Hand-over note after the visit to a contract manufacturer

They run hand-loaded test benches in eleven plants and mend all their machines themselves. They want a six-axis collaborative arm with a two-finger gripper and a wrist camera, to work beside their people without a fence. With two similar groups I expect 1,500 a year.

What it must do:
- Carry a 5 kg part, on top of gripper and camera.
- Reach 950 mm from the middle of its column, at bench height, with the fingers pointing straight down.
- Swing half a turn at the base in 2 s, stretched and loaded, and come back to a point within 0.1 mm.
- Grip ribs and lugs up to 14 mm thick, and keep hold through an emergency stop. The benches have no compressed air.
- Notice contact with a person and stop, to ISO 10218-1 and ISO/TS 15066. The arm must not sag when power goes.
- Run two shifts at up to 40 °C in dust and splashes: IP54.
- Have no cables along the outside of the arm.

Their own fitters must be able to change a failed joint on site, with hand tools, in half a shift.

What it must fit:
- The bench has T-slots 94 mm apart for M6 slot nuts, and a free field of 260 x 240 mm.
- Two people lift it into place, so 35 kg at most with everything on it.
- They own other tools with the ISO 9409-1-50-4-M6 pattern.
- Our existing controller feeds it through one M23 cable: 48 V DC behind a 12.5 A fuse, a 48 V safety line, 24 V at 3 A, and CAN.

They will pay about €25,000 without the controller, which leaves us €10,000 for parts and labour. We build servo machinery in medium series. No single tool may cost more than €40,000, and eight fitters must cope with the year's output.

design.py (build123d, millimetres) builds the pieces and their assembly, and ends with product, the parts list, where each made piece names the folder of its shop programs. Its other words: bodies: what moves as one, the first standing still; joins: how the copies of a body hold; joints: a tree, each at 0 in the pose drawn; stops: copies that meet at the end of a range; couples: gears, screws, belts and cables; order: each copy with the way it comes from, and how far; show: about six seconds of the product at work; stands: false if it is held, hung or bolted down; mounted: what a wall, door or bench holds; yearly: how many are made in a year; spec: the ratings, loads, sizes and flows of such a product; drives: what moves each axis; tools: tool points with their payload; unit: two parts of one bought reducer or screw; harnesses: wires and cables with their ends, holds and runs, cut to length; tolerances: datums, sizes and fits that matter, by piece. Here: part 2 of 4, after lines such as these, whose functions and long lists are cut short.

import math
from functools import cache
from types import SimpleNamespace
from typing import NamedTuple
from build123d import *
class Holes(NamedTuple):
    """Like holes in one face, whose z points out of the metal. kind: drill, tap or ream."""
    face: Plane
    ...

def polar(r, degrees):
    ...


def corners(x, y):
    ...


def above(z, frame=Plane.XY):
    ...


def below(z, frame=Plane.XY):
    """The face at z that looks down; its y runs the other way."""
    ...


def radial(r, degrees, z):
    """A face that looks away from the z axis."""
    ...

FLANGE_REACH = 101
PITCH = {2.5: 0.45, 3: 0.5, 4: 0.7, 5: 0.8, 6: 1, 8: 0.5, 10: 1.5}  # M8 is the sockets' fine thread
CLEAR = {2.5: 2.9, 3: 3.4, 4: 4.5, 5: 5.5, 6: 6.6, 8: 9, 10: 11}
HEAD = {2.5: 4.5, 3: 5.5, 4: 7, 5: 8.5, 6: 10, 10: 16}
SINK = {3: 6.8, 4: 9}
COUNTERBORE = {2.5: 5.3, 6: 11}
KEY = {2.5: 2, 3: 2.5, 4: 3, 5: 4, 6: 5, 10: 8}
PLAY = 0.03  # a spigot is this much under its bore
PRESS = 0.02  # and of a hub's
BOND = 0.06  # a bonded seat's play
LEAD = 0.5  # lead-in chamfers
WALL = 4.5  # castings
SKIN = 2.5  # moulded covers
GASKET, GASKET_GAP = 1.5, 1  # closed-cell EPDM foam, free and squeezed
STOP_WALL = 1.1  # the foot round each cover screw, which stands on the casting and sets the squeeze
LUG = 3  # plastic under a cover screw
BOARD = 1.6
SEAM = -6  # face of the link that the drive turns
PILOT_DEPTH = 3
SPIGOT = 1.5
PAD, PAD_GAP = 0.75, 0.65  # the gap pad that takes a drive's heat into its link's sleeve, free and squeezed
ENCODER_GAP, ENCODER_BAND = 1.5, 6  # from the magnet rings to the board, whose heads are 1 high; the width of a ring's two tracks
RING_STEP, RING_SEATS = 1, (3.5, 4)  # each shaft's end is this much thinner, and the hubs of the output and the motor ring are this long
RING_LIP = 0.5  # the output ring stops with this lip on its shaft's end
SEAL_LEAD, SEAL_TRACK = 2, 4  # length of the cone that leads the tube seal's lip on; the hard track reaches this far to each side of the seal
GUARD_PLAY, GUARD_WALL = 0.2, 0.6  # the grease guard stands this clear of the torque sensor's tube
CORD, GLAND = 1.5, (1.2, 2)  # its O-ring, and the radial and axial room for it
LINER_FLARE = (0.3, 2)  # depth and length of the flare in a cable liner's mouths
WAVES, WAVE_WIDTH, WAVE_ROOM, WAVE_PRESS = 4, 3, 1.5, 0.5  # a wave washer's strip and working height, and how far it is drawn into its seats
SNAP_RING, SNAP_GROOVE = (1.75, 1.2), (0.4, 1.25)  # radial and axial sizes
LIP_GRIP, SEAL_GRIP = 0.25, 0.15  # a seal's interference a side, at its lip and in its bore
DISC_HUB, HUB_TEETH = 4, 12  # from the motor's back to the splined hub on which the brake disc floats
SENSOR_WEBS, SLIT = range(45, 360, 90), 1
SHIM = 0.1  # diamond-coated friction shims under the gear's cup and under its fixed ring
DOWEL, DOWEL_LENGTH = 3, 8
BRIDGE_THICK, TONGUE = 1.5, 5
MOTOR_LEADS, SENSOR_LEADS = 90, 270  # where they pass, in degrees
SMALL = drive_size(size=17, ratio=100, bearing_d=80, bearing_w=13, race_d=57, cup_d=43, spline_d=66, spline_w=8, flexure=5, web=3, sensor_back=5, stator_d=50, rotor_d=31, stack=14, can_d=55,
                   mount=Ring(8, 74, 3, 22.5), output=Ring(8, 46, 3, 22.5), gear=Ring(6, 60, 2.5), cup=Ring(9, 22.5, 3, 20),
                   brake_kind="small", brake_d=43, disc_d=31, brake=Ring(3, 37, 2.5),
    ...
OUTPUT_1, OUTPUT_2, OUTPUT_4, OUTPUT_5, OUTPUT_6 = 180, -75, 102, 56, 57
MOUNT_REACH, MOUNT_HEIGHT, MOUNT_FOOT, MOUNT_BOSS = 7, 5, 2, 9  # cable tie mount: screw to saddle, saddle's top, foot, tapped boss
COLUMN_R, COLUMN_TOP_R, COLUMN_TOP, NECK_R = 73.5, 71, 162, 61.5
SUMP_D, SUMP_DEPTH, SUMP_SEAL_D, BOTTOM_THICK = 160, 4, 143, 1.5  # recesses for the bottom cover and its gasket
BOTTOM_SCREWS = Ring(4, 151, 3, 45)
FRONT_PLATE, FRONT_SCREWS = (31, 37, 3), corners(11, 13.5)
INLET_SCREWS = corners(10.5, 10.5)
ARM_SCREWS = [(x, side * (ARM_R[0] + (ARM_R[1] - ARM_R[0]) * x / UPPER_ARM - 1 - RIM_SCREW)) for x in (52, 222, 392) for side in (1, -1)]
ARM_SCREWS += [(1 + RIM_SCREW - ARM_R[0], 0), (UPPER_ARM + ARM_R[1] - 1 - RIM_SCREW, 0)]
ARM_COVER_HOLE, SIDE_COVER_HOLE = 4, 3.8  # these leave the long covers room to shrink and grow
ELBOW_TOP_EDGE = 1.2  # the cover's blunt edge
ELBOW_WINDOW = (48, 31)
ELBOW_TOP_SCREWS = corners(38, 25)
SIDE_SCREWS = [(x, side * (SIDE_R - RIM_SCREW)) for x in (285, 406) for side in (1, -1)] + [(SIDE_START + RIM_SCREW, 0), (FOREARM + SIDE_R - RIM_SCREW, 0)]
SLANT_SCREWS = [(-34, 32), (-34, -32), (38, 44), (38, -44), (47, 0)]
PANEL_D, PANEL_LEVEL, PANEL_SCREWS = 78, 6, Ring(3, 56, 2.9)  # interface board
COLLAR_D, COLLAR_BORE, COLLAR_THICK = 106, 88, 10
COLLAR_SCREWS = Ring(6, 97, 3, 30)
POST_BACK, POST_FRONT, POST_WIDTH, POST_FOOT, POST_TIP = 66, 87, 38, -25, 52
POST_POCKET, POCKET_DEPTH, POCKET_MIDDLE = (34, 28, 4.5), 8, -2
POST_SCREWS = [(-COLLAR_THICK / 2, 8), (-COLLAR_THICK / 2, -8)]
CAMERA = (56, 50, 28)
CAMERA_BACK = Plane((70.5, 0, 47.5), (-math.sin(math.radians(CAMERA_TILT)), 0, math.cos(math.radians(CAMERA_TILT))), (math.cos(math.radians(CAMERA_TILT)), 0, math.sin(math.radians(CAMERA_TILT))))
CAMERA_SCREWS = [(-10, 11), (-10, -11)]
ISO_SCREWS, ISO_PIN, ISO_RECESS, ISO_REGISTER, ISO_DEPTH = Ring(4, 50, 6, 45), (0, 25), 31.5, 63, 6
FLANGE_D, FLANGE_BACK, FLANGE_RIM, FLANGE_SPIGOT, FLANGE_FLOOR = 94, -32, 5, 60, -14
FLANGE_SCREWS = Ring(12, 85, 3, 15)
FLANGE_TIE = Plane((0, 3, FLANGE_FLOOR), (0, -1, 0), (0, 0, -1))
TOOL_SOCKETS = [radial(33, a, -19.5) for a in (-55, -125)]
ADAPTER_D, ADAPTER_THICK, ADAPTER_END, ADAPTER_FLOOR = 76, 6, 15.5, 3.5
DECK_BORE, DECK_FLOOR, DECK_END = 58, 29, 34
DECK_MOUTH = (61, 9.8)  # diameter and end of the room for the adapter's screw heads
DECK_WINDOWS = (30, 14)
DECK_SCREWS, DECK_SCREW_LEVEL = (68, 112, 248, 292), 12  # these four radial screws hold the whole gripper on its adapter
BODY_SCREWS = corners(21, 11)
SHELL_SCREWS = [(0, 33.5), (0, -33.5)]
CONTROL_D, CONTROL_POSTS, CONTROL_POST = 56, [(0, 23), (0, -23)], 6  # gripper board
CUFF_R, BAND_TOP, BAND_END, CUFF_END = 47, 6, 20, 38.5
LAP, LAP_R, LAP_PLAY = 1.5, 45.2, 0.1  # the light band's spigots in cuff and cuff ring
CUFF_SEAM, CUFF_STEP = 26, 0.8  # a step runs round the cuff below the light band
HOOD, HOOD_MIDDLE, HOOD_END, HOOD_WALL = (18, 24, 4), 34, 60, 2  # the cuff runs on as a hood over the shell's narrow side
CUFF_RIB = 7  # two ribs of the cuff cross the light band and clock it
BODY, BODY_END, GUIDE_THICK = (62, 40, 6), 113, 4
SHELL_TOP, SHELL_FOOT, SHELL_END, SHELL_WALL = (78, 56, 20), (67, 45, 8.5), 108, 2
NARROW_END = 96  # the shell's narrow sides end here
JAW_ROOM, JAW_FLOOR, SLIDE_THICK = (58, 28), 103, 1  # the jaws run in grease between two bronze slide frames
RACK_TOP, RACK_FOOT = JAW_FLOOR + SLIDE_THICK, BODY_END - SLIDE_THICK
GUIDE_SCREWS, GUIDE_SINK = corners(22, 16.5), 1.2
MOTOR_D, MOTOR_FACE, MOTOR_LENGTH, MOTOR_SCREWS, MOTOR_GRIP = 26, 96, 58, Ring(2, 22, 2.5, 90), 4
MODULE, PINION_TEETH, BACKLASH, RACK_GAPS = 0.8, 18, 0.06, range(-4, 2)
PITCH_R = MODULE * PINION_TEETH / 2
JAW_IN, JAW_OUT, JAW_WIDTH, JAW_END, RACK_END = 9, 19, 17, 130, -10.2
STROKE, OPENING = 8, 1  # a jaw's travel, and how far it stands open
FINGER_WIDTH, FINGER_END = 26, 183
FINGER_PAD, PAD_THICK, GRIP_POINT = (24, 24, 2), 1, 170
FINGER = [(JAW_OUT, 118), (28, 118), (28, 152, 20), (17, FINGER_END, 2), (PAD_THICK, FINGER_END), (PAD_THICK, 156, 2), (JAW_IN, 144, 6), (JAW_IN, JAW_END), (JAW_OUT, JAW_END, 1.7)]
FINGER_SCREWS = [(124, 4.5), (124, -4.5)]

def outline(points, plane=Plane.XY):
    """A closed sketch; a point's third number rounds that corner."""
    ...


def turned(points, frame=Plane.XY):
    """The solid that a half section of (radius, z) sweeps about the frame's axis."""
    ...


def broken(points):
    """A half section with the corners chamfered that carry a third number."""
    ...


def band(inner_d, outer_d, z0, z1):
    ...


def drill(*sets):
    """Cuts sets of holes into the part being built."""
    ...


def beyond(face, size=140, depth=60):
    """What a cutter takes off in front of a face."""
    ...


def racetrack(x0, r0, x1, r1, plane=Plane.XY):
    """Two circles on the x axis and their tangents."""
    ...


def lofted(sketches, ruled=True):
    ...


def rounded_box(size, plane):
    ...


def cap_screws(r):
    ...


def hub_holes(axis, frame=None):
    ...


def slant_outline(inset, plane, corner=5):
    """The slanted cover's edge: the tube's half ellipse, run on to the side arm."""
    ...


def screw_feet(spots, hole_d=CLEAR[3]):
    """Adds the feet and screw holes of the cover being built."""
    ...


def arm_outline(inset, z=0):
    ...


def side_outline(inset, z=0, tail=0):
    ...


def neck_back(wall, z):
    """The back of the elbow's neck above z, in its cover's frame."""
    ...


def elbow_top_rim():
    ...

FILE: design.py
def wells(r, z):
    return [turned([(0, z), (r, z), (r + 0.8, 30), (0, 30)]).moved(Pos(*spot)) for spot in ELBOW_TOP_SCREWS]


def elbow_top_room():
    return neck_back(SKIN, -0.5).cut(*wells(5.2, -1))


def make_elbow_top_cover():
    with BuildPart() as part:
        add(neck_back(0, ELBOW_TOP_EDGE))
        extrude(elbow_top_rim(), ELBOW_TOP_EDGE)
        add(elbow_top_room(), mode=Mode.SUBTRACT)
        add(wells(3.2, LUG), mode=Mode.SUBTRACT)
        screw_feet(ELBOW_TOP_SCREWS)
    return part.part


def gasket(outer, inner, spots, hole_d=CLEAR[3]):
    with BuildPart() as part:
        with BuildSketch():
            add(outer)
            add(inner, mode=Mode.SUBTRACT)
            for spot in spots:
                with Locations(spot):
                    Circle(hole_d / 2 + STOP_WALL + 3.05)
                    Circle(hole_d / 2 + STOP_WALL, mode=Mode.SUBTRACT)
        extrude(amount=GASKET, dir=(0, 0, 1))
    return part.part


def oval(a, b=None):
    with BuildSketch() as sketch:
        Ellipse(a, b) if b else Circle(a)
    return sketch.sketch


def make_cap_gasket(r):
    return gasket(oval(r - 0.3), oval(r - 5), cap_screws(r).spots)


def make_bottom_gasket():
    return gasket(oval(SUMP_SEAL_D / 2 - 0.3), oval(COLUMN_TOP_R - WALL + 0.5), [])


def make_upper_arm_gasket():
    return gasket(arm_outline(0.5), arm_outline(4.5), ARM_SCREWS, ARM_COVER_HOLE)


def make_side_gasket():
    return gasket(side_outline(0.1), side_outline(4.5), SIDE_SCREWS, SIDE_COVER_HOLE)


def make_slanted_gasket():
    return gasket(slant_outline(0, Plane.XY), slant_outline(7, Plane.XY), SLANT_SCREWS)


def make_elbow_top_gasket():
    return gasket(elbow_top_rim(), oval(ELBOW_WINDOW[0] + 6, ELBOW_WINDOW[1] + 1), ELBOW_TOP_SCREWS)


def make_bottom_cover():
    with BuildPart() as part:
        with BuildSketch():
            Circle(SUMP_D / 2 - 0.5)
            with Locations(BOTTOM_SCREWS.spots):
                Circle(CLEAR[3] / 2, mode=Mode.SUBTRACT)
        extrude(amount=BOTTOM_THICK)
    return part.part


def make_front_plate():
    with BuildPart() as part:
        with BuildSketch():
            RectangleRounded(*FRONT_PLATE)
            with Locations(FRONT_SCREWS):
                Circle(CLEAR[3] / 2, mode=Mode.SUBTRACT)
        extrude(amount=BOTTOM_THICK)
    return part.part


# ======== Joint drives: the pieces that the maker makes

def lathe_piece(section, holes=()):
    with BuildPart() as part:
        revolve(outline(section, Plane.XZ), Axis.Z)
        drill(*holes)
    return part.part


def sensor_ring_section(u):
    """Two flanges and the thin tube between them. The rear one holds the grease guard's O-ring, which the circular spline's spigot shuts in."""
    bore, recess, back, gland = u.sensor_bore / 2, u.race_d / 2 + 4, u.ledge + u.flexure, u.gland_d / 2
    return broken([(recess, u.sensor_front, 0.3), (u.bearing_d / 2 - 0.2, u.sensor_front, LEAD), (u.bearing_d / 2 - 0.2, u.ledge), (bore + 1, u.ledge), (bore + 1, back), (u.spline_d / 2, back),
                   (u.spline_d / 2, u.spline_front - SHIM, LEAD), (gland, u.spline_front - SHIM, 0.3), (gland, u.gland_front), (bore, u.gland_front), (bore, u.sensor_front + 2), (recess, u.sensor_front + 2)])


def sensor_ring_holes(u):
    front, back = below(u.sensor_front), above(u.spline_front - SHIM)
    return [Holes(front, u.mount.spots, CLEAR[u.mount.m], u.flange + 0.5), Holes(front, [(u.mount.circle / 2, 0)], DOWEL + 0.2, u.flange + 0.5), Holes(front, u.keepers.spots, u.mount.m, u.flange + 1.5, "tap"),
            Holes(back, u.gear.spots, u.gear.m, u.sensor_back + 1.5, "tap"), Holes(back, [u.wire_way], CLEAR[u.gear.m], u.sensor_back + 0.5)]


def sensor_slits(u):
    """From and to, in degrees. They leave four webs of the tube, which the peak torque shears with 100 MPa: 1.3 mV/V at the gauges."""
    half = math.degrees((u.web + u.flexure - 2) / (u.cup_d + 4))
    return [(web + half, web + SENSOR_WEBS.step - half) for web in SENSOR_WEBS]


def slit_ends(u):
    return [Holes(radial(u.cup_d / 2 + 2.5, angle, u.ledge + u.flexure / 2), [(0, 0)], u.flexure - 2, 2) for slit in sensor_slits(u) for angle in slit]


def make_sensor_ring(u):
    z = u.ledge + (u.flexure - SLIT) / 2
    with BuildPart() as part:
        revolve(outline(sensor_ring_section(u), Plane.XZ), Axis.Z)
        drill(*sensor_ring_holes(u), *slit_ends(u))
        for start, end in sensor_slits(u):
            revolve(outline(band(u.cup_d, u.spline_d, z, z + SLIT), Plane.XZ.rotated((0, 0, start))), Axis.Z, end - start, mode=Mode.SUBTRACT)
    return part.part


def grease_guard_section(u):
    """A thin tube that keeps the gear's grease from the sensor's slits and gauges. It is bonded into the front flange, and only its O-ring touches the rear one, so it takes no torque."""
    floor, end, r, seat = u.sensor_front + 2, u.spline_front - SPIGOT - GUARD_PLAY, u.guard_d / 2, (u.sensor_bore - BOND) / 2
    return broken([(r - GUARD_WALL, floor - 1), (seat + 1, floor - 1), (seat + 1, floor), (seat, floor), (seat, u.ledge - 0.5), (r, u.ledge), (r, end, 0.3), (r - GUARD_WALL, end)])


def make_grease_guard(u):
    return lathe_piece(grease_guard_section(u))


def shield_section(u):
    """The end shield between gear and motor, with the seal and the front bearing, which slides in its seat on a wave washer."""
    z, end, seat = u.spline_back, u.front_bearing + u.ball[2], u.ball[1] / 2
    front, rear = (u.sensor_bore - PLAY) / 2, (u.stator_d - PLAY) / 2
    return broken([(u.ball[0] / 2 + 1, z - SPIGOT), (front, z - SPIGOT, LEAD), (front, z), (u.spline_d / 2, z, 0.3), (u.spline_d / 2, u.motor_front, 0.3), (rear, u.motor_front), (rear, u.motor_front + SPIGOT, LEAD),
                   (seat + 2.5, u.motor_front + SPIGOT), (seat + 2.5, end, LEAD), (seat, end, LEAD), (seat, u.front_bearing - WAVE_ROOM), (u.seal[1] / 2, u.front_bearing - WAVE_ROOM, 0.3),
                   (u.seal[1] / 2, u.seal_front), (u.ball[0] / 2 + 1, u.seal_front)])


def shield_holes(u):
    return [Holes(below(u.spline_back), [*u.gear.spots, (0, u.gear.circle / 2)], CLEAR[u.gear.m], u.flange)]


def make_bearing_shield(u):
    return lathe_piece(shield_section(u), shield_holes(u))


def motor_housing_section(u):
    """The rear bearing lies between a lip and the brake's face, and takes the gear's thrust both ways."""
    z, bore, seat = u.motor_front, u.stator_d / 2, u.ball[1] / 2
    return broken([(bore, z, LEAD), (u.spline_d / 2, z, 0.3), (u.spline_d / 2, z + u.flange, 0.3), (u.can_d / 2, z + u.flange), (u.can_d / 2, u.motor_back, LEAD), (seat, u.motor_back, LEAD), (seat, u.rear_bearing),
                   (seat - 2, u.rear_bearing), (seat - 2, u.rear_wall), (bore - 0.8, u.rear_wall), (bore - 0.8, u.stack_back), (bore, u.stack_back)])


def motor_housing_holes(u):
    back = above(u.motor_back)
    return [Holes(below(u.motor_front), [*u.gear.spots, (0, u.gear.circle / 2)], CLEAR[u.gear.m], u.flange + 0.5), Holes(back, u.brake.spots + u.posts.spots, u.posts.m, 2 * u.posts.m, "tap"),
            Holes(back, [polar(u.lead_r, MOTOR_LEADS)], u.lead_d, u.motor_back - u.rear_wall + 0.5)]


def make_motor_housing(u):
    return lathe_piece(motor_housing_section(u), motor_housing_holes(u))


def ring_seat_d(shaft_d):
    """The encoder rings are bonded with retaining compound."""
    return shaft_d - RING_STEP - PLAY


def rotor_shaft_section(u):
    bore, r, seat, front = u.tube_d / 2 + 0.5, u.ball[0] / 2, (u.rotor_bore - BOND) / 2, u.front_bearing + u.ball[2]
    journal, end, (deep, wide) = u.journal_d / 2, ring_seat_d(u.ball[0]) / 2, SNAP_GROOVE
    return broken([(bore, u.shaft_front), (journal, u.shaft_front, LEAD), (journal, front), (r + 1.2, front), (r + 1.2, front + 1.5), (seat + 1.5, front + 1.5), (seat + 1.5, u.stack_front), (seat, u.stack_front),
                   (seat, u.stack_back + 1, 0.3), (r + 1.2, u.stack_back + 1), (r + 1.2, u.rear_bearing), (journal, u.rear_bearing),
                   (journal, u.motor_back), (r - deep, u.motor_back), (r - deep, u.motor_back + wide), (journal, u.motor_back + wide),
                   (journal, u.motor_ring), (end, u.motor_ring), (end, u.shaft_back, 0.3), (bore, u.shaft_back)])


def rotor_flats(u):
    """From and to of the flats that drive the wave generator and the brake's hub."""
    return (u.shaft_front - 1, u.cam_back + 0.5), (u.motor_back + DISC_HUB, u.shaft_back + 1)


def make_rotor_shaft(u):
    with BuildPart() as part:
        revolve(outline(rotor_shaft_section(u), Plane.XZ), Axis.Z)
        for z0, z1 in rotor_flats(u):
            with Locations((0, u.flat + 2, (z0 + z1) / 2)):
                Box(20, 4, z1 - z0, mode=Mode.SUBTRACT)
    return part.part


def output_shaft_section(u):
    """A cone leads the tube seal's lip from the encoder ring's seat onto the ground tube. The lip's track is hardened, and plunge ground last."""
    bore, pilot, r, seat, end = u.bore / 2, (u.pilot_d - PLAY) / 2, u.tube_d / 2, ring_seat_d(u.tube_d) / 2, u.ring_face - RING_LIP
    return broken([(bore, -PILOT_DEPTH), (pilot, -PILOT_DEPTH, LEAD), (pilot, PILOT_DEPTH, LEAD), (r, PILOT_DEPTH), (r, u.shaft_back - SEAL_LEAD), (seat, u.shaft_back), (seat, end, 0.3), (bore, end)])


def output_shaft_holes(u):
    return [Holes(below(-PILOT_DEPTH), u.shaft.spots, CLEAR[3], 2 * PILOT_DEPTH + 0.5, countersink=SINK[3])]


def make_output_shaft(u):
    return lathe_piece(output_shaft_section(u), output_shaft_holes(u))


def liner_section(u):
    r, bore, z0, z1, (deep, long) = u.liner_d / 2, u.liner_d / 2 - u.liner_wall, -PILOT_DEPTH - 1, u.board_top + 1.4, LINER_FLARE
    return [(bore, z0 + long), (bore + deep, z0), (r, z0), (r, z1), (bore + deep, z1), (bore, z1 - long)]


def make_cable_liner(u):
    return lathe_piece(liner_section(u))


def make_tie_bridge(u):
    half = u.posts.spots[0][1]
    with BuildPart() as part:
        with BuildSketch():
            SlotCenterToCenter(2 * half, 7, rotation=90)
            with Locations((-TONGUE, 0)):  # the tie goes round this tongue
                Rectangle(6, 3.5)
            with Locations((-TONGUE - 2.5, 0)):
                RectangleRounded(2, 6, 0.6)
            with Locations((0, half), (0, -half)):
                Circle(CLEAR[u.posts.m] / 2, mode=Mode.SUBTRACT)
        extrude(amount=BRIDGE_THICK)
    return part.part


def round_board(d, spots, hole_d, bore=0, notches=()):
    with BuildPart() as part:
        with BuildSketch():
            Circle(d / 2)
            with Locations(spots):
                Circle(hole_d / 2, mode=Mode.SUBTRACT)
            if bore:
                Circle(bore / 2, mode=Mode.SUBTRACT)
            for r, angle in notches:
                with Locations(polar(r + 10, angle)):
                    SlotCenterToCenter(20, 7, rotation=angle, mode=Mode.SUBTRACT)
        extrude(amount=BOARD)
    return part.part


def make_drive_board(u):
    return round_board(u.board_d, u.posts.spots, u.posts.m + 0.2, u.bore + 1.5, [(u.board_d / 2 - 1.5, MOTOR_LEADS), (u.board_d / 2 - 3, SENSOR_LEADS)])


def make_interface_board():
    return round_board(PANEL_D, PANEL_SCREWS.spots, 3.2)


def make_gripper_board():
    return round_board(CONTROL_D, CONTROL_POSTS, 2.7, 7)


# ======== Joint drives: bought parts

def roller_row(u, play):
    r, z = u.race_d / 2 + play, u.bearing_w / 2
    return [(r, z - 3), (r + 3, z), (r, z + 3)]


def cup_boss_d(u):
    """No wider than its screws need, so that the diaphragm outside it can flex."""
    return u.cup.circle + HEAD[u.cup.m] + 0.5


def inner_ring_holes(u):
    return [Holes(below(0), u.output.spots, u.output.m, u.screws["output"] - u.hub + 1, "tap"), Holes(below(PILOT_DEPTH), u.shaft.spots, 3, 5, "tap"),
            Holes(above(u.bearing_w - 1 - SHIM), u.cup.spots, u.cup.m, u.screws["cup"] - u.flange + 0.8 - SHIM, "tap"), Holes(below(0), [(u.output.circle / 2, 0)], DOWEL, 4, "ream")]


def make_output_bearing_inner(u):
    bore, w = u.tube_d / 2 + 0.5, u.bearing_w
    return lathe_piece([(u.pilot_d / 2, 0), (u.race_d / 2, 0), *roller_row(u, 0), (u.race_d / 2, w), (cup_boss_d(u) / 2, w), (cup_boss_d(u) / 2, w - 1 - SHIM), (bore, w - 1 - SHIM), (bore, PILOT_DEPTH), (u.pilot_d / 2, PILOT_DEPTH)], inner_ring_holes(u))


def make_output_bearing_outer(u):
    r, step, front = u.race_d / 2 + 0.04, (u.mount.circle - HEAD[u.mount.m]) / 2 - 0.5, u.ledge - u.grip
    lip, outside = u.race_d / 2 + 4 - PLAY / 2, (u.bearing_d - PLAY) / 2  # it slides into its bored H7 seat, and the screws hold it
    section = broken([(r, 1), (step, 1), (step, front), (outside, front), (outside, u.sensor_front, LEAD), (lip, u.sensor_front), (lip, u.sensor_front + SPIGOT, 0.3), (r, u.sensor_front + SPIGOT), *roller_row(u, 0.04)[::-1]])
    return lathe_piece(section, [Holes(below(front), u.mount.spots + u.keepers.spots, CLEAR[u.mount.m], u.grip)])


def make_flexspline(u):
    z, r, boss, bore = u.bearing_w - 1, u.cup_d / 2, (cup_boss_d(u) - PLAY) / 2, u.tube_d / 2 + 0.5
    top, end = z + u.flange, u.spline_back - 2
    section = [(bore, z), (boss, z), (boss, top - 0.6), (r, top - 0.6, 1.6), (r, end), (r - 0.6, end), (r - 0.6, top, 1), (bore, top)]
    return lathe_piece(section, [Holes(above(top), u.cup.spots, CLEAR[u.cup.m], u.flange + 1)])


def make_circular_spline(u):
    r, spigot, pilot, z0, z1 = u.cup_d / 2 + 0.05, (u.gland_d - PLAY) / 2, u.sensor_bore / 2, u.spline_front, u.spline_back
    section = broken([(r, z0 - SPIGOT), (spigot, z0 - SPIGOT, 0.3), (spigot, z0), (u.spline_d / 2, z0, 0.3), (u.spline_d / 2, z1, 0.3), (pilot, z1, LEAD), (pilot, z1 - 2), (r, z1 - 2)])
    return lathe_piece(section, [Holes(above(z1), [*u.gear.spots, u.wire_way], CLEAR[u.gear.m], u.spline_w + 1)])


def shaft_flat(u, z0, z1):
    """Fills a hub's bore up to the rotor shaft's flat."""
    return Solid.make_box(8, 0.8, z1 - z0, Plane((-4, u.flat + 0.02, z0)))


def make_wave_generator(u):
    """The cam with its flexible ball bearing. It is pressed on as far as a shoulder, and its hub holds the seal that runs on the output shaft."""
    bore, seat, hub, shoulder = (u.journal_d - PRESS) / 2, u.tube_seal[1] / 2, u.ball[0] / 2 + 3.5, u.tube_d / 2 + 0.5
    r, z0, z1 = u.cup_d / 2 - 0.65, u.spline_front, u.cam_back
    balls = lambda z, way: [(r - 1.5, z), (r - 1.5, z + way), (r - 4.5, z + way), (r - 4.5, z)]
    with BuildPart() as part:
        revolve(outline(broken([(seat, u.cam_front, 0.3), (hub, u.cam_front), (hub, z0), *balls(z0, 1)[::-1], (r, z0), (r, z1), *balls(z1, -1), (bore, z1, 0.3), (bore, u.shaft_front), (shoulder, u.shaft_front),
                                (shoulder, u.shaft_front - 1), (seat, u.shaft_front - 1)]), Plane.XZ), Axis.Z)
        add(shaft_flat(u, u.shaft_front, z1))
    return part.part


def make_stator(u):
    bore, r, z0, z1, turns = u.rotor_d / 2 + 0.5, (u.stator_d - BOND) / 2, u.stack_front, u.stack_back, u.end_turns
    return lathe_piece([(bore, z0), (bore + 3, z0), (bore + 3, z0 - turns, 1.5), (r - 1.5, z0 - turns, 1.5), (r - 1.5, z0), (r, z0), (r, z1 - LEAD), (r - LEAD, z1), (r - 1.5, z1), (r - 1.5, z1 + turns, 1), (bore + 3, z1 + turns, 1.5), (bore + 3, z1), (bore, z1)])


def make_rotor(u):
    return lathe_piece(broken([(*p, LEAD) for p in band(u.rotor_bore, u.rotor_d, u.stack_front, u.stack_back)]))


def brake_grip(u):
    return u.screws["brake"] - 2 * u.brake.m + 0.7


def make_brake(u):
    """Coil, springs, armature and end plate. Brake and encoder rings are sized from the motor's back."""
    bore, slot, z1 = u.ball[0] / 2 + 3, u.disc_d / 2 + 0.3, u.brake_h
    section = [(bore, 0), (u.brake_d / 2, 0), (u.brake_d / 2, z1), (bore, z1), (bore, z1 - 2), (slot, z1 - 2), (slot, z1 - 4), (bore, z1 - 4)]
    return lathe_piece(section, [Holes(above(z1), u.brake.spots, CLEAR[u.brake.m], u.brake_h + 1, counterbore=(HEAD[u.brake.m] + 0.4, u.brake_h - brake_grip(u))),
                                 Holes(above(z1), [polar(u.lead_r, MOTOR_LEADS)], u.lead_d + 1, u.brake_h + 1), Holes(above(z1), u.posts.spots, 2.5 * u.posts.m, u.brake_h + 1)])


def brake_spline(u, z, play=0.0):
    root = u.ball[0] / 2 + 1.5 + play
    with BuildSketch(above(z)) as sketch:
        Circle(root)
        with PolarLocations(root, HUB_TEETH):
            Rectangle(2, 3 + 2 * play)
    return sketch.sketch


def make_brake_hub(u):
    z0, z1 = DISC_HUB, u.motor_ring - u.motor_back - 0.2
    with BuildPart() as part:
        extrude(brake_spline(u, z0), z1 - z0)
        Cylinder((u.ball[0] + BOND) / 2, 2 * u.brake_h, mode=Mode.SUBTRACT)
        add(shaft_flat(u, z0, z1))
    return part.part


def make_brake_disc(u):
    """It slides on the hub, so that the armature clamps it against the end plate; the brake stands lifted."""
    with BuildPart() as part:
        with BuildSketch(above(u.brake_h - 3.8)):
            Circle(u.disc_d / 2)
        extrude(amount=1.6)
        extrude(brake_spline(u, 0, PLAY), u.brake_h, mode=Mode.SUBTRACT)
    return part.part


def make_motor_encoder_ring(u):
    """A puller takes it by the rim."""
    bore, inner, outer = (u.ball[0] - RING_STEP) / 2, u.tracks[1].r - ENCODER_BAND / 2, u.tracks[1].r + ENCODER_BAND / 2
    z0, z1, top = (z - u.motor_back for z in (u.motor_ring, u.shaft_back, u.ring_face))
    return lathe_piece([(bore, z0), (bore + 2.5, z0), (bore + 2.5, z1 - 1.5), (inner + 1.5, z1 - 1.5), (inner + 1.5, top - 2), (outer, top - 2), (outer, top), (inner, top), (inner, z1), (bore, z1)])


def make_output_encoder_ring(u):
    bore, lip, outer = (u.tube_d - RING_STEP) / 2, u.bore / 2 + 0.05, u.tracks[0].r + ENCODER_BAND / 2
    z0, top = u.output_ring - u.motor_back, u.ring_face - u.motor_back
    return lathe_piece([(bore, z0), (outer, z0), (outer, top), (lip, top), (lip, top - RING_LIP), (bore, top - RING_LIP)])


def make_strain_gauge(u):
    """A foil strip round the sensor's tube with a pair of shear gauges on each web, and its potted terminal. Opposite webs make one full bridge, for one safety channel each."""
    r = u.cup_d / 2 + 2.53
    with BuildPart() as part:
        revolve(outline(band(2 * r, 2 * r + 0.6, u.ledge + 0.5, u.ledge + u.flexure - 0.5), Plane.XZ), Axis.Z)
        revolve(outline(band(2 * r, u.gear.circle + 3, u.ledge + 0.5, u.ledge + 2), Plane.XZ.rotated((0, 0, SENSOR_LEADS - 5))), Axis.Z, 10)
    return part.part


def make_gap_pad(u):
    return lathe_piece(band(u.spline_d, u.spline_d + 2 * PAD, u.ledge + u.flexure + 0.5, u.sleeve_end - 0.5))


def make_cup_shim(u):
    """Steel foil with diamond grains on both faces, which bite into the screwed faces."""
    z = u.bearing_w - 1
    return lathe_piece(band(u.tube_d + 1, cup_boss_d(u) - 0.2, z - SHIM, z), [Holes(above(z), u.cup.spots, CLEAR[u.cup.m], 1)])


def make_spline_shim(u):
    """The wider hole keeps its edge off the gauge's wires."""
    z = u.spline_front
    return lathe_piece(band(u.gland_d + 0.1, u.spline_d - 1, z - SHIM, z), [Holes(above(z), u.gear.spots, CLEAR[u.gear.m], 1), Holes(above(z), [u.wire_way], CLEAR[u.gear.m] + 0.5, 1)])


def make_snap_ring(u):
    with BuildPart() as part:
        groove_d = u.ball[0] - 2 * SNAP_GROOVE[0]
        revolve(outline(band(groove_d, groove_d + 2 * SNAP_RING[0], 0, SNAP_RING[1]), Plane.XZ), Axis.Z, 345)
    return part.part


def make_ball_ring(sizes, inner):
    bore, outside, width = sizes
    split_d, play = bore + 0.3 * (outside - bore), 0 if inner else 0.04
    a, b, c, d = band(bore, split_d, 0, width) if inner else band(split_d + 2 * play, outside, 0, width)
    with BuildPart() as part:
        revolve(outline(broken([(*a, 0.3), b, c, (*d, 0.3)] if inner else [a, (*b, 0.3), (*c, 0.3), d]), Plane.XZ), Axis.Z)
        with Locations((0, 0, width / 2)):
            Torus(split_d / 2, (outside - bore) / 12 + play, mode=Mode.ADD if inner else Mode.SUBTRACT)
    return part.part


def make_lip_seal(shaft, outside, width):
    r, out = shaft / 2 - LIP_GRIP, outside / 2 + SEAL_GRIP
    return lathe_piece([(r + 1, 0), (out - 0.4, 0), (out, 0.4), (out, width), (out - 1, width), (out - 1, 1), (r + 1.6, 1), (r + 0.8, width - 0.5), (r, width - 0.5), (r, width - 1.3)])


def make_o_ring(u):
    with BuildPart() as part:
        Torus((u.o_ring + CORD) / 2, CORD / 2)
    return part.part


def make_wave_spring(u):
    """It preloads both rotor bearings with about 5 N a millimetre of their bore."""
    rise, outside = (WAVE_ROOM + WAVE_PRESS - u.wave_thick) / 2, u.ball[1] - 0.5
    edges = [Edge.make_spline([(*polar(r, a), z + rise * math.cos(math.radians(WAVES * a))) for a in range(0, 360, 15)], periodic=True, parameters=list(range(25)))
             for r, z in band(outside - 2 * WAVE_WIDTH, outside, (WAVE_ROOM - u.wave_thick) / 2, (WAVE_ROOM + u.wave_thick) / 2)]
    with BuildPart() as part:
        add(Solid(Shell([Face.make_surface_from_curves(a, b) for a, b in zip(edges, edges[1:] + edges[:1])])))
    return part.part


# ======== Standard parts

def make_screw(standard, m, length):
    r, tip = m / 2, [(0, -length), (0.38 * m, -length), (m / 2, 0.12 * m - length)]
    head, top, key = {"ISO4762": ([(r, 0), (HEAD.get(m, 0) / 2, 0), (HEAD.get(m, 0) / 2, 0.9 * m), (0.45 * HEAD.get(m, 0), m)], m, KEY.get(m)),
                      "ISO7380": ([(r, 0), (0.95 * m, 0), (0.95 * m, 0.1 * m), (0.75 * m, 0.38 * m), (0.42 * m, 0.55 * m)], 0.55 * m, 2 * m / 3),
                      "ISO10642": ([(r, -0.62 * m), (1.12 * m, 0)], 0, 2 * m / 3),
                      "ISO4026": ([(r, 0)], 0, m / 2),
                      "TAPPING": ([(r, 0), (0.96 * m, 0), (0.96 * m, 0.4 * m), (0.6 * m, 0.75 * m)], 0.75 * m, 0.6 * m)}[standard]
    with BuildPart() as part:
        revolve(outline([*tip, *head, (0, top)], Plane.XZ), Axis.Z)
        with BuildSketch(above(top)):
            RegularPolygon(key / 2, 6, major_radius=False)
        extrude(amount=-0.45 * m, mode=Mode.SUBTRACT)
    return part.part


def make_dowel(d, length):
    return lathe_piece(broken([(0, 0), (d / 2, 0, d / 10), (d / 2, length, d / 10), (0, length)]))


def make_washer(bore, outside, thick):
    return lathe_piece(band(bore, outside, 0, thick))


def make_standoff(m, length):
    """Hexagon spacer, stud below and thread above."""
    with BuildPart() as part:
        with BuildSketch():
            RegularPolygon(m - 0.5, 6, major_radius=False)
        extrude(amount=length)
        with BuildSketch():
            Circle(m / 2)
        extrude(amount=1 - 2 * m)
        with BuildSketch(above(length)):
            Circle(m / 2)
        extrude(amount=-2 * m, mode=Mode.SUBTRACT)
    return part.part


def saddle():
    with BuildSketch(Plane.XZ) as sketch:
        with Locations((0, MOUNT_HEIGHT / 2)):
            Rectangle(8, MOUNT_HEIGHT)
        with Locations((0, MOUNT_FOOT + 0.8)):
            Rectangle(5, 1.6, mode=Mode.SUBTRACT)
    return sketch.sketch


def make_tie_mount():
    """The bundle runs along x over the saddle; the screw stands beside it."""
    with BuildPart() as part:
        with BuildSketch():
            with Locations((0, MOUNT_REACH / 2)):
                RectangleRounded(8, MOUNT_REACH + 7, 1.5)
            with Locations((0, MOUNT_REACH)):
                Circle(CLEAR[3] / 2, mode=Mode.SUBTRACT)
        extrude(amount=MOUNT_FOOT)
        extrude(saddle(), 2, both=True)
    return part.part


def make_tapped_tie_mount():
    with BuildPart() as part:
        add(make_tie_mount())
        with BuildSketch():
            with Locations((0, MOUNT_REACH)):
                Circle(3.2)
                Circle(1.5, mode=Mode.SUBTRACT)
        extrude(amount=MOUNT_BOSS)
    return part.part


def make_grommet(wall, bore, hole=6):
    """The wall's outer face is at z = 0. Without a bore it is a plug."""
    r = hole / 2
    return lathe_piece([(bore / 2, 1.5), (r + 1.5, 1.5, 1), (r + 1.5, 0), (r + SEAL_GRIP, 0), (r + SEAL_GRIP, -wall - 0.3), (r + 1, -wall - 0.3), (r + 0.2, -wall - 1.5), (bore / 2, -wall - 1.5)])


def make_base_socket():
    """M23 hybrid panel socket with a square flange."""
    with BuildPart() as part:
        with BuildSketch():
            RectangleRounded(28, 28, 3)
        extrude(amount=2.5)
        revolve(outline([(0, -15), (9.9, -15), (9.9, 1), (10.5, 1), (10.5, 8), (11.5, 8), (11.5, 20), (9.5, 20), (9.5, 8), (0, 8)], Plane.XZ), Axis.Z)
        drill(Holes(above(2.5), INLET_SCREWS, 3.2, 3))
    return part.part


def make_tool_socket():
    """M8 panel socket, screwed in from outside."""
    return lathe_piece([(0, -14), (4, -14), (4, 0), (5, 0), (5, 3), (3, 3), (3, -4), (0, -4)])


def make_tool_plug():
    """Angled M8 plug; the cable leaves along -y."""
    with BuildPart() as part:
        revolve(outline([(0, -4), (3, -4), (3, 3), (4.7, 3), (4.7, 10), (4, 10), (4, 21, 2), (0, 21)], Plane.XZ), Axis.Z)
        with BuildSketch(Plane.XZ):
            with Locations((0, 16.5)):
                Circle(3.2)
        extrude(amount=15, taper=3)
    return part.part


def make_blanking_plug():
    return lathe_piece([(0, -4), (3, -4), (3, 3), (4.7, 3), (4.7, 14), (5.5, 15), (5.5, 30, 2), (0, 30)])


# ======== Tool flange

HUB_BACK = OUTPUT_6 - FLANGE_REACH - FLANGE_BACK
FLANGE_HUB_SECTION = broken([(SMALL.pilot_d / 2, -SMALL.hub), (FLANGE_SPIGOT / 2, -SMALL.hub), (FLANGE_SPIGOT / 2, HUB_BACK, LEAD), (FLANGE_D / 2, HUB_BACK, LEAD), (FLANGE_D / 2, SEAM, LEAD),
                             (SMALL.boss_d / 2, SEAM), (SMALL.boss_d / 2, 0, LEAD), (SMALL.pilot_d / 2, 0, LEAD)])
FLANGE_HUB_HOLES = [*hub_holes(5, Plane.XY), Holes(above(SEAM), FLANGE_SCREWS.spots, 3, SEAM - HUB_BACK + 1, "tap")]


def make_flange_hub():
    return lathe_piece(FLANGE_HUB_SECTION, FLANGE_HUB_HOLES)


RIM_FACE = FLANGE_BACK + FLANGE_RIM
TOOL_FLANGE_SECTION = broken([(0, FLANGE_FLOOR), (19, FLANGE_FLOOR), (19, FLANGE_BACK + 3), (27, FLANGE_BACK + 3), (27, FLANGE_BACK - SPIGOT), ((FLANGE_SPIGOT - PLAY) / 2, FLANGE_BACK - SPIGOT, LEAD), ((FLANGE_SPIGOT - PLAY) / 2, FLANGE_BACK),
                              (FLANGE_D / 2, FLANGE_BACK, LEAD), (FLANGE_D / 2, RIM_FACE, 1), (38, RIM_FACE), (ISO_REGISTER / 2, -ISO_DEPTH), (ISO_REGISTER / 2, 0, LEAD), (ISO_RECESS / 2, 0, LEAD), (ISO_RECESS / 2, -ISO_DEPTH), (0, -ISO_DEPTH)])
TOOL_FLANGE_HOLES = [Holes(Plane.XY, ISO_SCREWS.spots, 6, 10, "tap"), Holes(Plane.XY, [ISO_PIN], 6, 6, "ream"), Holes(below(FLANGE_BACK), FLANGE_SCREWS.spots, CLEAR[3], FLANGE_RIM + 0.5),
                     Holes(FLANGE_TIE, [(0, MOUNT_REACH)], 3, 5, "tap"), *[Holes(above(5, face), [(0, 0)], 8, 21, "tap", (11, 5)) for face in TOOL_SOCKETS]]


def make_tool_flange():
    return lathe_piece(TOOL_FLANGE_SECTION, TOOL_FLANGE_HOLES)


# ======== Camera and its bracket: x points away from axis 6, z toward the buttons

COLLAR_HOLES = [Holes(below(-COLLAR_THICK), COLLAR_SCREWS.spots, CLEAR[3], COLLAR_THICK + 0.5, counterbore=(6, 3.5)), Holes(Plane((POST_BACK, 0, 0), (0, 0, 1), (1, 0, 0)), POST_SCREWS, 4, 8, "tap")]


def collar_plan():
    with BuildSketch() as plan:
        Circle(COLLAR_D / 2)
        with Locations((POST_BACK / 2, 0)):
            Rectangle(POST_BACK, POST_WIDTH - 8)
        fillet([v for v in plan.vertices() if 0 < v.X < POST_BACK - 1], 8)
    return plan.sketch


def make_camera_collar():
    with BuildPart() as part:
        with BuildSketch():
            add(collar_plan())
            Circle(COLLAR_BORE / 2, mode=Mode.SUBTRACT)
        extrude(amount=-COLLAR_THICK)
        drill(*COLLAR_HOLES)
    return part.part


POST_FACE = Plane((POST_FRONT, 0, 0), (0, 0, 1), (1, 0, 0))
POST_HOLES = [Holes(above(-POCKET_DEPTH, POST_FACE), POST_SCREWS, CLEAR[4], POST_FRONT - POST_BACK - POCKET_DEPTH + 0.5), Holes(below(-15, CAMERA_BACK), CAMERA_SCREWS, CLEAR[3], 16, counterbore=(6.5, 9))]


def make_camera_bracket():
    with BuildPart() as part:
        with BuildSketch(above(POST_FOOT)):
            with Locations(((POST_BACK + POST_FRONT) / 2, 0)):
                Rectangle(POST_FRONT - POST_BACK, POST_WIDTH)
        extrude(amount=POST_TIP - POST_FOOT)
        add(beyond(CAMERA_BACK), mode=Mode.SUBTRACT)
        with BuildSketch(POST_FACE):
            with Locations((POCKET_MIDDLE, 0)):
                RectangleRounded(*POST_POCKET)
        extrude(amount=-POCKET_DEPTH, mode=Mode.SUBTRACT)
        drill(*POST_HOLES)
    return part.part


CAMERA_SPLIT, CAMERA_PANE = 11, (40, 34, 3)
CASE_SCREWS, CASE_SINK = corners(23, 20), 2
CAMERA_HOLES = [Holes(below(0), CAMERA_SCREWS, 3, 7, "tap"), Holes(above(CAMERA_SPLIT), CASE_SCREWS, 2.5, 6, "tap")]
PORT, PORT_DEPTH = (10, 6, 2), 2.5
PORTS = [Plane((PORT_DEPTH - CAMERA[0] / 2, y, 20), (0, 1, 0), (-1, 0, 0)) for y in (6, -6)]  # floors of the service sockets in the connector plate


def camera_case():
    """The camera's rear case, with sensor and processor."""
    with BuildPart() as part:
        extrude(rounded_box((*CAMERA[:2], 4), Plane.XY), CAMERA_SPLIT)
        chamfer(part.edges().group_by(Axis.Z)[0], 1.5)
        with Locations((1.5 - CAMERA[0] / 2, 0, CAMERA[2] / 2 + 2)):  # connector plate on its underside
            Box(3, CAMERA[1] - 8, CAMERA[2] - 10)
        drill(*CAMERA_HOLES)
    return part.part

def make_camera():
    with BuildPart() as part:
        add(camera_case())
        for floor in PORTS:
            extrude(rounded_box(PORT, floor), PORT_DEPTH, mode=Mode.SUBTRACT)
    return part.part


def make_camera_port():
    with BuildPart() as part:
        extrude(rounded_box(PORT, Plane.XY), PORT_DEPTH + 1)
        extrude(rounded_box((PORT[0] - 3, PORT[1] - 3, 1), above(1)), PORT_DEPTH, mode=Mode.SUBTRACT)
    return part.part


def make_camera_front():
    with BuildPart() as part:
        extrude(rounded_box((*CAMERA[:2], 4), above(CAMERA_SPLIT)), CAMERA[2] - CAMERA_SPLIT)
        chamfer(part.edges().group_by(Axis.Z)[-1], 2)
        extrude(rounded_box(CAMERA_PANE, above(CAMERA[2])), -3, mode=Mode.SUBTRACT)
        with Locations([(x, y, CAMERA_SPLIT + 6) for x in range(-18, 19, 9) for y in (CAMERA[1] / 2, -CAMERA[1] / 2)]):  # cooling ribs
            Box(3, 3, 9, mode=Mode.SUBTRACT)
        drill(Holes(above(CAMERA[2]), CASE_SCREWS, CLEAR[2.5], CAMERA[2] - CAMERA_SPLIT + 1, counterbore=(HEAD[2.5] + 0.3, CASE_SINK)))
        add(camera_case(), mode=Mode.SUBTRACT)
    return part.part


def make_camera_window():
    with BuildPart() as part:
        extrude(rounded_box(CAMERA_PANE, above(CAMERA[2] - 3)), 2)
        revolve(outline(band(19, 23, CAMERA[2] - 1, CAMERA[2] - 0.3), Plane.XZ), Axis.Z)
    return part.part


# ======== Gripper: the jaws run along x

def deck_screw_faces(r):
    return [radial(r, angle, DECK_SCREW_LEVEL) for angle in DECK_SCREWS]


RELIEF_R, RELIEF_FLOOR = 18, ADAPTER_END - 2.5  # room for the capacitor on the gripper board
ADAPTER_SECTION = broken([(9, -4), ((ISO_RECESS - PLAY) / 2, -4, LEAD), ((ISO_RECESS - PLAY) / 2, 0), (ADAPTER_D / 2, 0, LEAD), (ADAPTER_D / 2, ADAPTER_THICK, LEAD),
                          ((DECK_BORE - PLAY) / 2, ADAPTER_THICK), ((DECK_BORE - PLAY) / 2, ADAPTER_END, LEAD), (RELIEF_R, ADAPTER_END, 0.3), (RELIEF_R, RELIEF_FLOOR), (9, RELIEF_FLOOR, LEAD)])
DECK_PINS = [polar(34.2, 40)]
ADAPTER_HOLES = [Holes(above(ADAPTER_END), ISO_SCREWS.spots, CLEAR[6], ADAPTER_END + 0.5, counterbore=(11.2, ADAPTER_END - ADAPTER_FLOOR)), Holes(above(ADAPTER_END), [ISO_PIN], 6.1, ADAPTER_END + 0.5),
                 Holes(above(ADAPTER_THICK), DECK_PINS, DOWEL, 4, "ream")]
ADAPTER_CROSS_HOLES = [Holes(face, [(0, 0)], 3, 8, "tap") for face in deck_screw_faces(DECK_BORE / 2)]


def make_gripper_adapter():
    return lathe_piece(ADAPTER_SECTION, ADAPTER_HOLES + ADAPTER_CROSS_HOLES)


DECK_SECTION = broken([(DECK_BORE / 2, DECK_MOUTH[1], 0.3), (DECK_MOUTH[0] / 2, DECK_MOUTH[1]), (DECK_MOUTH[0] / 2, ADAPTER_THICK, LEAD), (ADAPTER_D / 2, ADAPTER_THICK, LEAD),
                       (ADAPTER_D / 2, DECK_END, LEAD), (10, DECK_END, LEAD), (10, DECK_FLOOR, LEAD), (DECK_BORE / 2, DECK_FLOOR)])
DECK_HOLES = [Holes(above(DECK_END), SHELL_SCREWS, 3, 7, "tap"), Holes(above(DECK_END), CONTROL_POSTS, 2.5, 6, "tap"),
              Holes(below(DECK_FLOOR), BODY_SCREWS, CLEAR[4], 5.5, countersink=SINK[4]), Holes(below(ADAPTER_THICK), [(x, -y) for x, y in DECK_PINS], DOWEL + 0.1, 5)]
DECK_CROSS_HOLES = [Holes(face, [(0, 0)], CLEAR[3], (ADAPTER_D - DECK_BORE) / 2 + 1, countersink=SINK[3]) for face in deck_screw_faces(ADAPTER_D / 2)]


def make_gripper_head():
    """A cup for the board, with windows for the lamps and the cable."""
    with BuildPart() as part:
        revolve(outline(DECK_SECTION, Plane.XZ), Axis.Z)
        with BuildSketch(above(DECK_FLOOR - CONTROL_POST)):
            Rectangle(ADAPTER_D + 2, DECK_WINDOWS[0])
            Rectangle(DECK_WINDOWS[1], ADAPTER_D + 2)
        extrude(amount=-DECK_FLOOR, mode=Mode.SUBTRACT)
        drill(*DECK_HOLES, *DECK_CROSS_HOLES)
    return part.part


MOTOR_SCREW_SEAT = above(MOTOR_FACE + MOTOR_GRIP)
BODY_HOLES = [Holes(below(DECK_END), BODY_SCREWS, 4, 8, "tap"), Holes(above(BODY_END), GUIDE_SCREWS, 2.5, 6, "tap"),
              Holes(MOTOR_SCREW_SEAT, MOTOR_SCREWS.spots, CLEAR[2.5], MOTOR_GRIP + 0.5)]
MOTOR_ROOM, PINION_ROOM, JAW_CORNER = MOTOR_D + 1, 16.4, 2.5


def motor_screw_slot():
    """Both heads lie in one slot across the pinion's room, so that no thin skin stands between them and it"""
    with BuildSketch(MOTOR_SCREW_SEAT) as sketch:
        SlotCenterToCenter(MOTOR_SCREWS.circle, COUNTERBORE[2.5], rotation=MOTOR_SCREWS.start)
    return sketch.sketch


def make_gripper_body():
    with BuildPart() as part:
        extrude(rounded_box(BODY, above(DECK_END)), BODY_END - DECK_END)
        extrude(rounded_box((*JAW_ROOM, JAW_CORNER), above(JAW_FLOOR)), BODY_END - JAW_FLOOR, mode=Mode.SUBTRACT)
        revolve(outline([(0, 0), (MOTOR_ROOM / 2, 0), (MOTOR_ROOM / 2, MOTOR_FACE), (PINION_ROOM / 2, MOTOR_FACE), (PINION_ROOM / 2, BODY_END), (0, BODY_END)], Plane.XZ), Axis.Z, mode=Mode.SUBTRACT)
        extrude(motor_screw_slot(), BODY_END - MOTOR_FACE, mode=Mode.SUBTRACT)
        drill(*BODY_HOLES)
    return part.part


GUIDE_SLOT = (JAW_OUT - JAW_IN + STROKE + 1, JAW_WIDTH + 0.6, JAW_CORNER)
GUIDE_SLOTS = [(side * (JAW_IN + JAW_OUT + STROKE) / 2, 0) for side in (1, -1)]  # the bridge between them covers the pinion
GUIDE_HOLES = [Holes(above(BODY_END + GUIDE_THICK), GUIDE_SCREWS, CLEAR[2.5], GUIDE_THICK + 0.5, counterbore=(COUNTERBORE[2.5], GUIDE_SINK))]


def make_guide_plate():
    with BuildPart() as part:
        with BuildSketch(above(BODY_END)):
            RectangleRounded(*BODY)
            with Locations(GUIDE_SLOTS):
                RectangleRounded(*GUIDE_SLOT, mode=Mode.SUBTRACT)
        extrude(amount=GUIDE_THICK)
        drill(*GUIDE_HOLES)
    return part.part


def make_slide_frame():
    """One lies on the floor of the jaws' room and one under the guide plate; the room's walls keep them in place."""
    with BuildPart() as part:
        with BuildSketch():
            RectangleRounded(JAW_ROOM[0] - 0.3, JAW_ROOM[1] - 0.3, JAW_CORNER)
            RectangleRounded(2 * (JAW_OUT + STROKE) + 0.6, GUIDE_SLOT[1], 1.5, mode=Mode.SUBTRACT)
        extrude(amount=SLIDE_THICK)
    return part.part


SLIDE_PLAY = 0.05
RACK_BACK, RACK_TIP = JAW_ROOM[1] / 2 - SLIDE_PLAY, PITCH_R - MODULE
SHOE, SHOE_SIDE = 11, 10.7  # the jaw's shoe begins clear of the other rack's end, and runs on both sides of the slide frames
# Each rack's tail passes outside the other jaw's shoe, so that the pads stand only 1.3 guide lengths from the guide:
# at a friction of 0.15 a finger presses with 75 N, and the two pads hold 90 N
TOE, TAIL, TAIL_SIDE = JAW_ROOM[0] / 2 - STROKE, JAW_CORNER - JAW_ROOM[0] / 2, SHOE_SIDE + SLIDE_PLAY
RACK_PLAN = [(RACK_END, RACK_TIP), (SHOE, RACK_TIP, 3.5), (SHOE, -SHOE_SIDE, 2.5), (TOE, -SHOE_SIDE, 1), (TOE, RACK_BACK, 3), (TAIL, RACK_BACK, 0.5), (TAIL, TAIL_SIDE, 0.5), (RACK_END, TAIL_SIDE, 3.2)]
JAW_HOLES = [Holes(Plane((JAW_OUT, 0, 0), (0, 0, 1), (1, 0, 0)), FINGER_SCREWS, 4, JAW_OUT - JAW_IN + 1.5, "tap")]
JAW_BLOCK, JAW_CHAMFER = (JAW_OUT - JAW_IN, JAW_WIDTH, 2), 1.2


def make_jaw():
    """A rack with its tail, and the block that carries a finger."""
    flank = math.tan(math.radians(20))
    half = lambda y: math.pi * MODULE / 4 + BACKLASH / 2 - (y - PITCH_R) * flank
    root, out = PITCH_R + 1.25 * MODULE, RACK_TIP - 0.1
    with BuildPart() as part:
        extrude(outline(RACK_PLAN, above(RACK_TOP + SLIDE_PLAY)), RACK_FOOT - RACK_TOP - 2 * SLIDE_PLAY, (0, 0, 1))
        extrude(rounded_box(JAW_BLOCK, Plane(((JAW_IN + JAW_OUT) / 2, 0, RACK_FOOT - SLIDE_PLAY))), JAW_END - RACK_FOOT + SLIDE_PLAY)
        extrude(outline([*RACK_PLAN[:2], (SHOE, -RACK_BACK), (RACK_END, -RACK_BACK)], above(RACK_FOOT - 0.5)), 1, (0, 0, 1), mode=Mode.SUBTRACT)  # the block clears the other rack
        chamfer(part.edges().group_by(Axis.Z)[-1], JAW_CHAMFER)
        for k in RACK_GAPS:
            x = k * math.pi * MODULE
            extrude(outline([(x - half(out), out), (x + half(out), out), (x + half(root), root), (x - half(root), root)], above(RACK_TOP)), 10, (0, 0, 1), mode=Mode.SUBTRACT)
        drill(*JAW_HOLES)
    return part.part


PINION_HUB, PINION_TOP, PINION_END = MOTOR_FACE + 3, RACK_TOP + 0.5, RACK_FOOT - 0.5
PINION_BORE = 6  # bonded, with a set screw on the shaft's flat
PINION_SECTION = broken([(PINION_BORE / 2, PINION_HUB), (6, PINION_HUB, 0.3), (6, PINION_TOP), (PITCH_R + MODULE, PINION_TOP), (PITCH_R + MODULE, PINION_END), (PINION_BORE / 2, PINION_END)])
PINION_HOLES = [Holes(Plane((6, 0, PINION_HUB + 3), (0, 0, 1), (1, 0, 0)), [(0, 0)], 3, 4.5, "tap")]


def make_pinion():
    base, root, tip = PITCH_R * math.cos(math.radians(20)), PITCH_R - 1.25 * MODULE, PITCH_R + MODULE + 0.1
    involute = lambda r: math.degrees(math.tan(math.acos(base / r)) - math.acos(base / r))
    half_gap = lambda r: math.degrees((math.pi * MODULE / 2 + BACKLASH) / 2 / PITCH_R) - involute(PITCH_R) + involute(max(r, base))
    flank = lambda side: [polar(r, 180 / PINION_TEETH + side * half_gap(r)) for r in (root, base, (base + PITCH_R) / 2, PITCH_R, (PITCH_R + tip) / 2, tip)]
    with BuildPart() as part:
        revolve(outline(PINION_SECTION, Plane.XZ), Axis.Z)
        with BuildSketch(mode=Mode.PRIVATE) as gap:
            with BuildLine():
                Polyline(flank(1)[1], flank(1)[0], flank(-1)[0], flank(-1)[1])
                Spline(flank(1)[1:])
                Spline(flank(-1)[1:])
                Line(flank(1)[-1], flank(-1)[-1])
            make_face()
        with BuildSketch(above(PINION_TOP)):
            with PolarLocations(0, PINION_TEETH):
                add(gap.sketch)
        extrude(amount=10, dir=(0, 0, 1), mode=Mode.SUBTRACT)
        drill(*PINION_HOLES)
    return part.part


FINGER_HOLES = [Holes(Plane((FINGER[1][0], 0, 0), (0, 0, 1), (1, 0, 0)), FINGER_SCREWS, CLEAR[4], 10, counterbore=(7.4, 4.5))]


def make_finger():
    with BuildPart() as part:
        extrude(outline(FINGER, Plane.XZ), FINGER_WIDTH / 2, both=True)
        drill(*FINGER_HOLES)
    return part.part


def make_finger_pad():
    with BuildPart() as part:
        extrude(rounded_box(FINGER_PAD, Plane.XY), PAD_THICK)
    return part.part


GEAR_MOTOR_HOLES = [Holes(above(MOTOR_FACE), MOTOR_SCREWS.spots, 2.5, 5, "tap")]


def make_gripper_motor():
    r, back, pilot = MOTOR_D / 2, MOTOR_FACE - MOTOR_LENGTH, (PINION_ROOM - PLAY) / 2
    return lathe_piece([(0, back), (r - 1, back), (r - 1, back + 32), (r, back + 32), (r, MOTOR_FACE), (pilot, MOTOR_FACE), (pilot, MOTOR_FACE + 2), (3.03, MOTOR_FACE + 2), (3.03, MOTOR_FACE - 10), (0, MOTOR_FACE - 10)], GEAR_MOTOR_HOLES)


def make_gripper_motor_shaft():
    with BuildPart() as part:
        revolve(outline(band(0, PINION_BORE - 0.02, MOTOR_FACE - 9.95, PINION_END - 0.5), Plane.XZ), Axis.Z)
        with Locations((3.5, 0, PINION_HUB + 10)):
            Box(2, 6, 20, mode=Mode.SUBTRACT)
    return part.part


def make_cuff_ring():
    floor = BAND_TOP - LAP - LAP_PLAY
    return lathe_piece([(ADAPTER_D / 2 + 0.6, 0), (CUFF_R - 1, 0, 3.5), (CUFF_R - 0.4, BAND_TOP), (LAP_R + LAP_PLAY, BAND_TOP), (LAP_R + LAP_PLAY, floor),
                        (CUFF_R - 0.6 - SKIN, floor), (CUFF_R - 0.8 - SKIN, SKIN, 1), (ADAPTER_D / 2 + 0.4, SKIN)])


BAND_GROMMET = radial(CUFF_R - 0.6, 0, 15)
BAND_WAY = 7.2  # plugged holes through which a driver reaches the radial screws
BAND_SECTION = [(CUFF_R - 0.4 - SKIN, BAND_TOP - LAP), (LAP_R, BAND_TOP - LAP), (LAP_R, BAND_TOP), (CUFF_R - 0.8, BAND_TOP),
                (CUFF_R - 0.6, BAND_END), (LAP_R, BAND_END), (LAP_R, BAND_END + LAP), (CUFF_R - 0.6 - SKIN, BAND_END + LAP)]
BAND_HOLES = [Holes(BAND_GROMMET, [(0, 0)], 6, 4), *(Holes(face, [(0, 0)], BAND_WAY, 4) for face in deck_screw_faces(CUFF_R - 0.6))]


def across_band(section, widths):
    """What lies of a ring in front and behind, between two drafted sides; widths at the band's top and end."""
    (top, end), (low, high) = widths, (pick(z for _, z in section) for pick in (min, max))
    sides = outline([(-top / 2, low - 0.1), (top / 2, low - 0.1), (end / 2, high + 0.1), (-end / 2, high + 0.1)], Plane.XZ.offset(60))
    return (turned(section) & Solid.extrude(sides.face(), (0, 120, 0))).solids()


def light_band_moulding():
    grooves = across_band([(LAP_R - 0.3, 0), (CUFF_R, 0), (CUFF_R, BAND_END), (LAP_R, BAND_END)], (CUFF_RIB + 0.6, CUFF_RIB + 0.2))
    return turned(BAND_SECTION).cut(*grooves)


def make_light_band():
    with BuildPart() as part:
        add(light_band_moulding())
        drill(*BAND_HOLES)
    return part.part


def shell_body(inset=0.0, past=0.0):
    """The gripper shell's tapered form."""
    size = lambda z: [a + (b - a) * (z - DECK_END) / (SHELL_END - DECK_END) - inset * k for a, b, k in zip(SHELL_TOP, SHELL_FOOT, (2, 2, 1))]
    return lofted([rounded_box(size(z), above(z)) for z in (DECK_END - past, SHELL_END + past)])


CUFF_OUTSIDE = [(0, BAND_END), (CUFF_R, BAND_END), (CUFF_R - 0.1, CUFF_SEAM), (CUFF_R - 0.1 - CUFF_STEP, CUFF_SEAM + 0.3), (CUFF_R - 2, CUFF_END, 3), (0, CUFF_END)]
CUFF_INSIDE = [(0, BAND_END), (LAP_R + LAP_PLAY, BAND_END), (LAP_R + LAP_PLAY, BAND_END + LAP + LAP_PLAY), (CUFF_R - SKIN, BAND_END + LAP + LAP_PLAY),
               (CUFF_R - 1.7 - SKIN, CUFF_END - SKIN, 0.8), (0, CUFF_END - SKIN)]
CUFF_RIB_SECTION = [(LAP_R + 0.3, BAND_TOP + LAP_PLAY), (CUFF_R - 0.3, BAND_TOP + LAP_PLAY), (CUFF_R, BAND_END), (LAP_R + LAP_PLAY, BAND_END)]


def cuff_opening():
    w, h, r = SHELL_TOP
    return lofted([rounded_box((w + grow, h + grow, r + grow / 2), above(z)) for z, grow in ((CUFF_END - SKIN, 0.2), (CUFF_END + 1, 0.4))])


def hood_body(wall=0.0):
    size = lambda less: [full - k * (wall + less) for full, k in zip(HOOD, (2, 2, 1))]
    body = lofted([rounded_box(size(less), Plane((HOOD_MIDDLE, 0, z))) for less, z in ((0, CUFF_END - SKIN / 2 - 2 * wall), (1, HOOD_END - wall))])
    return body.fillet(2.5 - wall, body.edges().group_by(Axis.Z)[-1])


def make_cuff():
    with BuildPart() as part:
        revolve(outline(CUFF_OUTSIDE, Plane.XZ), Axis.Z)
        revolve(outline(CUFF_INSIDE, Plane.XZ), Axis.Z, mode=Mode.SUBTRACT)
        add(cuff_opening(), mode=Mode.SUBTRACT)
        add(hood_body().cut(shell_body(-0.3)))
        add(hood_body(HOOD_WALL), mode=Mode.SUBTRACT)
        add(across_band(CUFF_RIB_SECTION, (CUFF_RIB - 0.4, CUFF_RIB)))
        drill(Holes(above(CUFF_END), SHELL_SCREWS, CLEAR[3], SKIN + 1))
    return part.part


def shell_slots():
    """The four corners are open, so that the shell hangs in four tongues."""
    slot = lambda sx, sy, x, y, z: outline([(sx * x, sy * y), (sx * 50, sy * y), (sx * 50, sy * 40), (sx * x, sy * 40)], above(z))
    return [lofted([slot(sx, sy, 29, 19, 50), slot(sx, sy, 19, 10, SHELL_END + 2)]) for sx, sy in corners(1, 1)]


def shell_ears():
    ear = lofted([racetrack(27, 5, SHELL_SCREWS[0][1], 4.5, above(DECK_END)), racetrack(27, 4.9, SHELL_SCREWS[0][1], 4.4, above(CUFF_END - SKIN))])
    return [ear.moved(Rot(0, 0, a)) for a in (90, -90)]


def shell_outside():
    with BuildPart() as part:
        add(shell_body())
        add(shell_ears())
        add(shell_slots(), mode=Mode.SUBTRACT)
        with BuildSketch(above(NARROW_END)):
            with GridLocations(SHELL_FOOT[0], 0, 2, 1):
                Rectangle(16, SHELL_FOOT[1])
        extrude(amount=SHELL_END, mode=Mode.SUBTRACT)
        drill(Holes(above(CUFF_END - SKIN), SHELL_SCREWS, CLEAR[3], 3))
    return part.solid()


def make_gripper_shell():
    with BuildPart() as part:
        add(shell_outside())
        add(shell_body(SHELL_WALL, 1), mode=Mode.SUBTRACT)
    return part.part


# ======== The list of pieces

GREY, WHITE, BLUE = "#74767c", "#e9e6e2", "#1f2c55"
CAST, BAR, STEEL = "aluminium A356", "aluminium 6061-T6", "alloy steel 42CrMo4"
PIECES = {}


def made(name, material, finish):
    PIECES[name] = {"folder": name.lower().replace(" ", "_"), "material": material, "finish": finish}


def bought(name, sold_as, grams, finish="steel", material="steel C45", holes=(), threads=()):
    tapped = [{"male": False, "d": h.d, "pitch": PITCH[h.d], "from": list(h.face.from_local_coords((*spot, 0))), "to": list(h.face.from_local_coords((*spot, -h.depth)))} for h in holes if h.kind == "tap" for spot in h.spots]
    PIECES[name] = {"bought": sold_as, "grams": grams, "finish": finish, "material": material, "threads": tapped + list(threads)}


def thread(male, d, z0, z1):
    return {"male": male, "d": d, "pitch": PITCH[d], "from": [0, 0, z0], "to": [0, 0, z1]}


def standard(name, sold_as):
    PIECES[name] = {"bought": sold_as}
    return name


def cap_screw(m, length):
    return standard(f"Cap screw M{m}x{length}, thread lock", f"ISO4762 M{m}x{length}")


def sunk_screw(m, length):
    return standard(f"Countersunk screw M{m}x{length}, thread lock", f"ISO10642 M{m}x{length}")


made("Bench plate", BAR, "#d9dbe2 paint")
for name, colour in (("Base", GREY), ("Shoulder", GREY), ("Upper arm", GREY), ("Elbow", GREY), ("Forearm", WHITE), ("Wrist", WHITE)):
    made(name, CAST, colour + " paint")
for name in ("Shoulder cap", "Upper arm cover", "Elbow cap", "Elbow top cover"):
    made(name, "PC-ABS", GREY + " plastic")
for name in ("Side cover", "Slanted cover", "Wrist cap", "Button cap", "Gripper shell"):
    made(name, "PC-ABS", WHITE + " plastic")
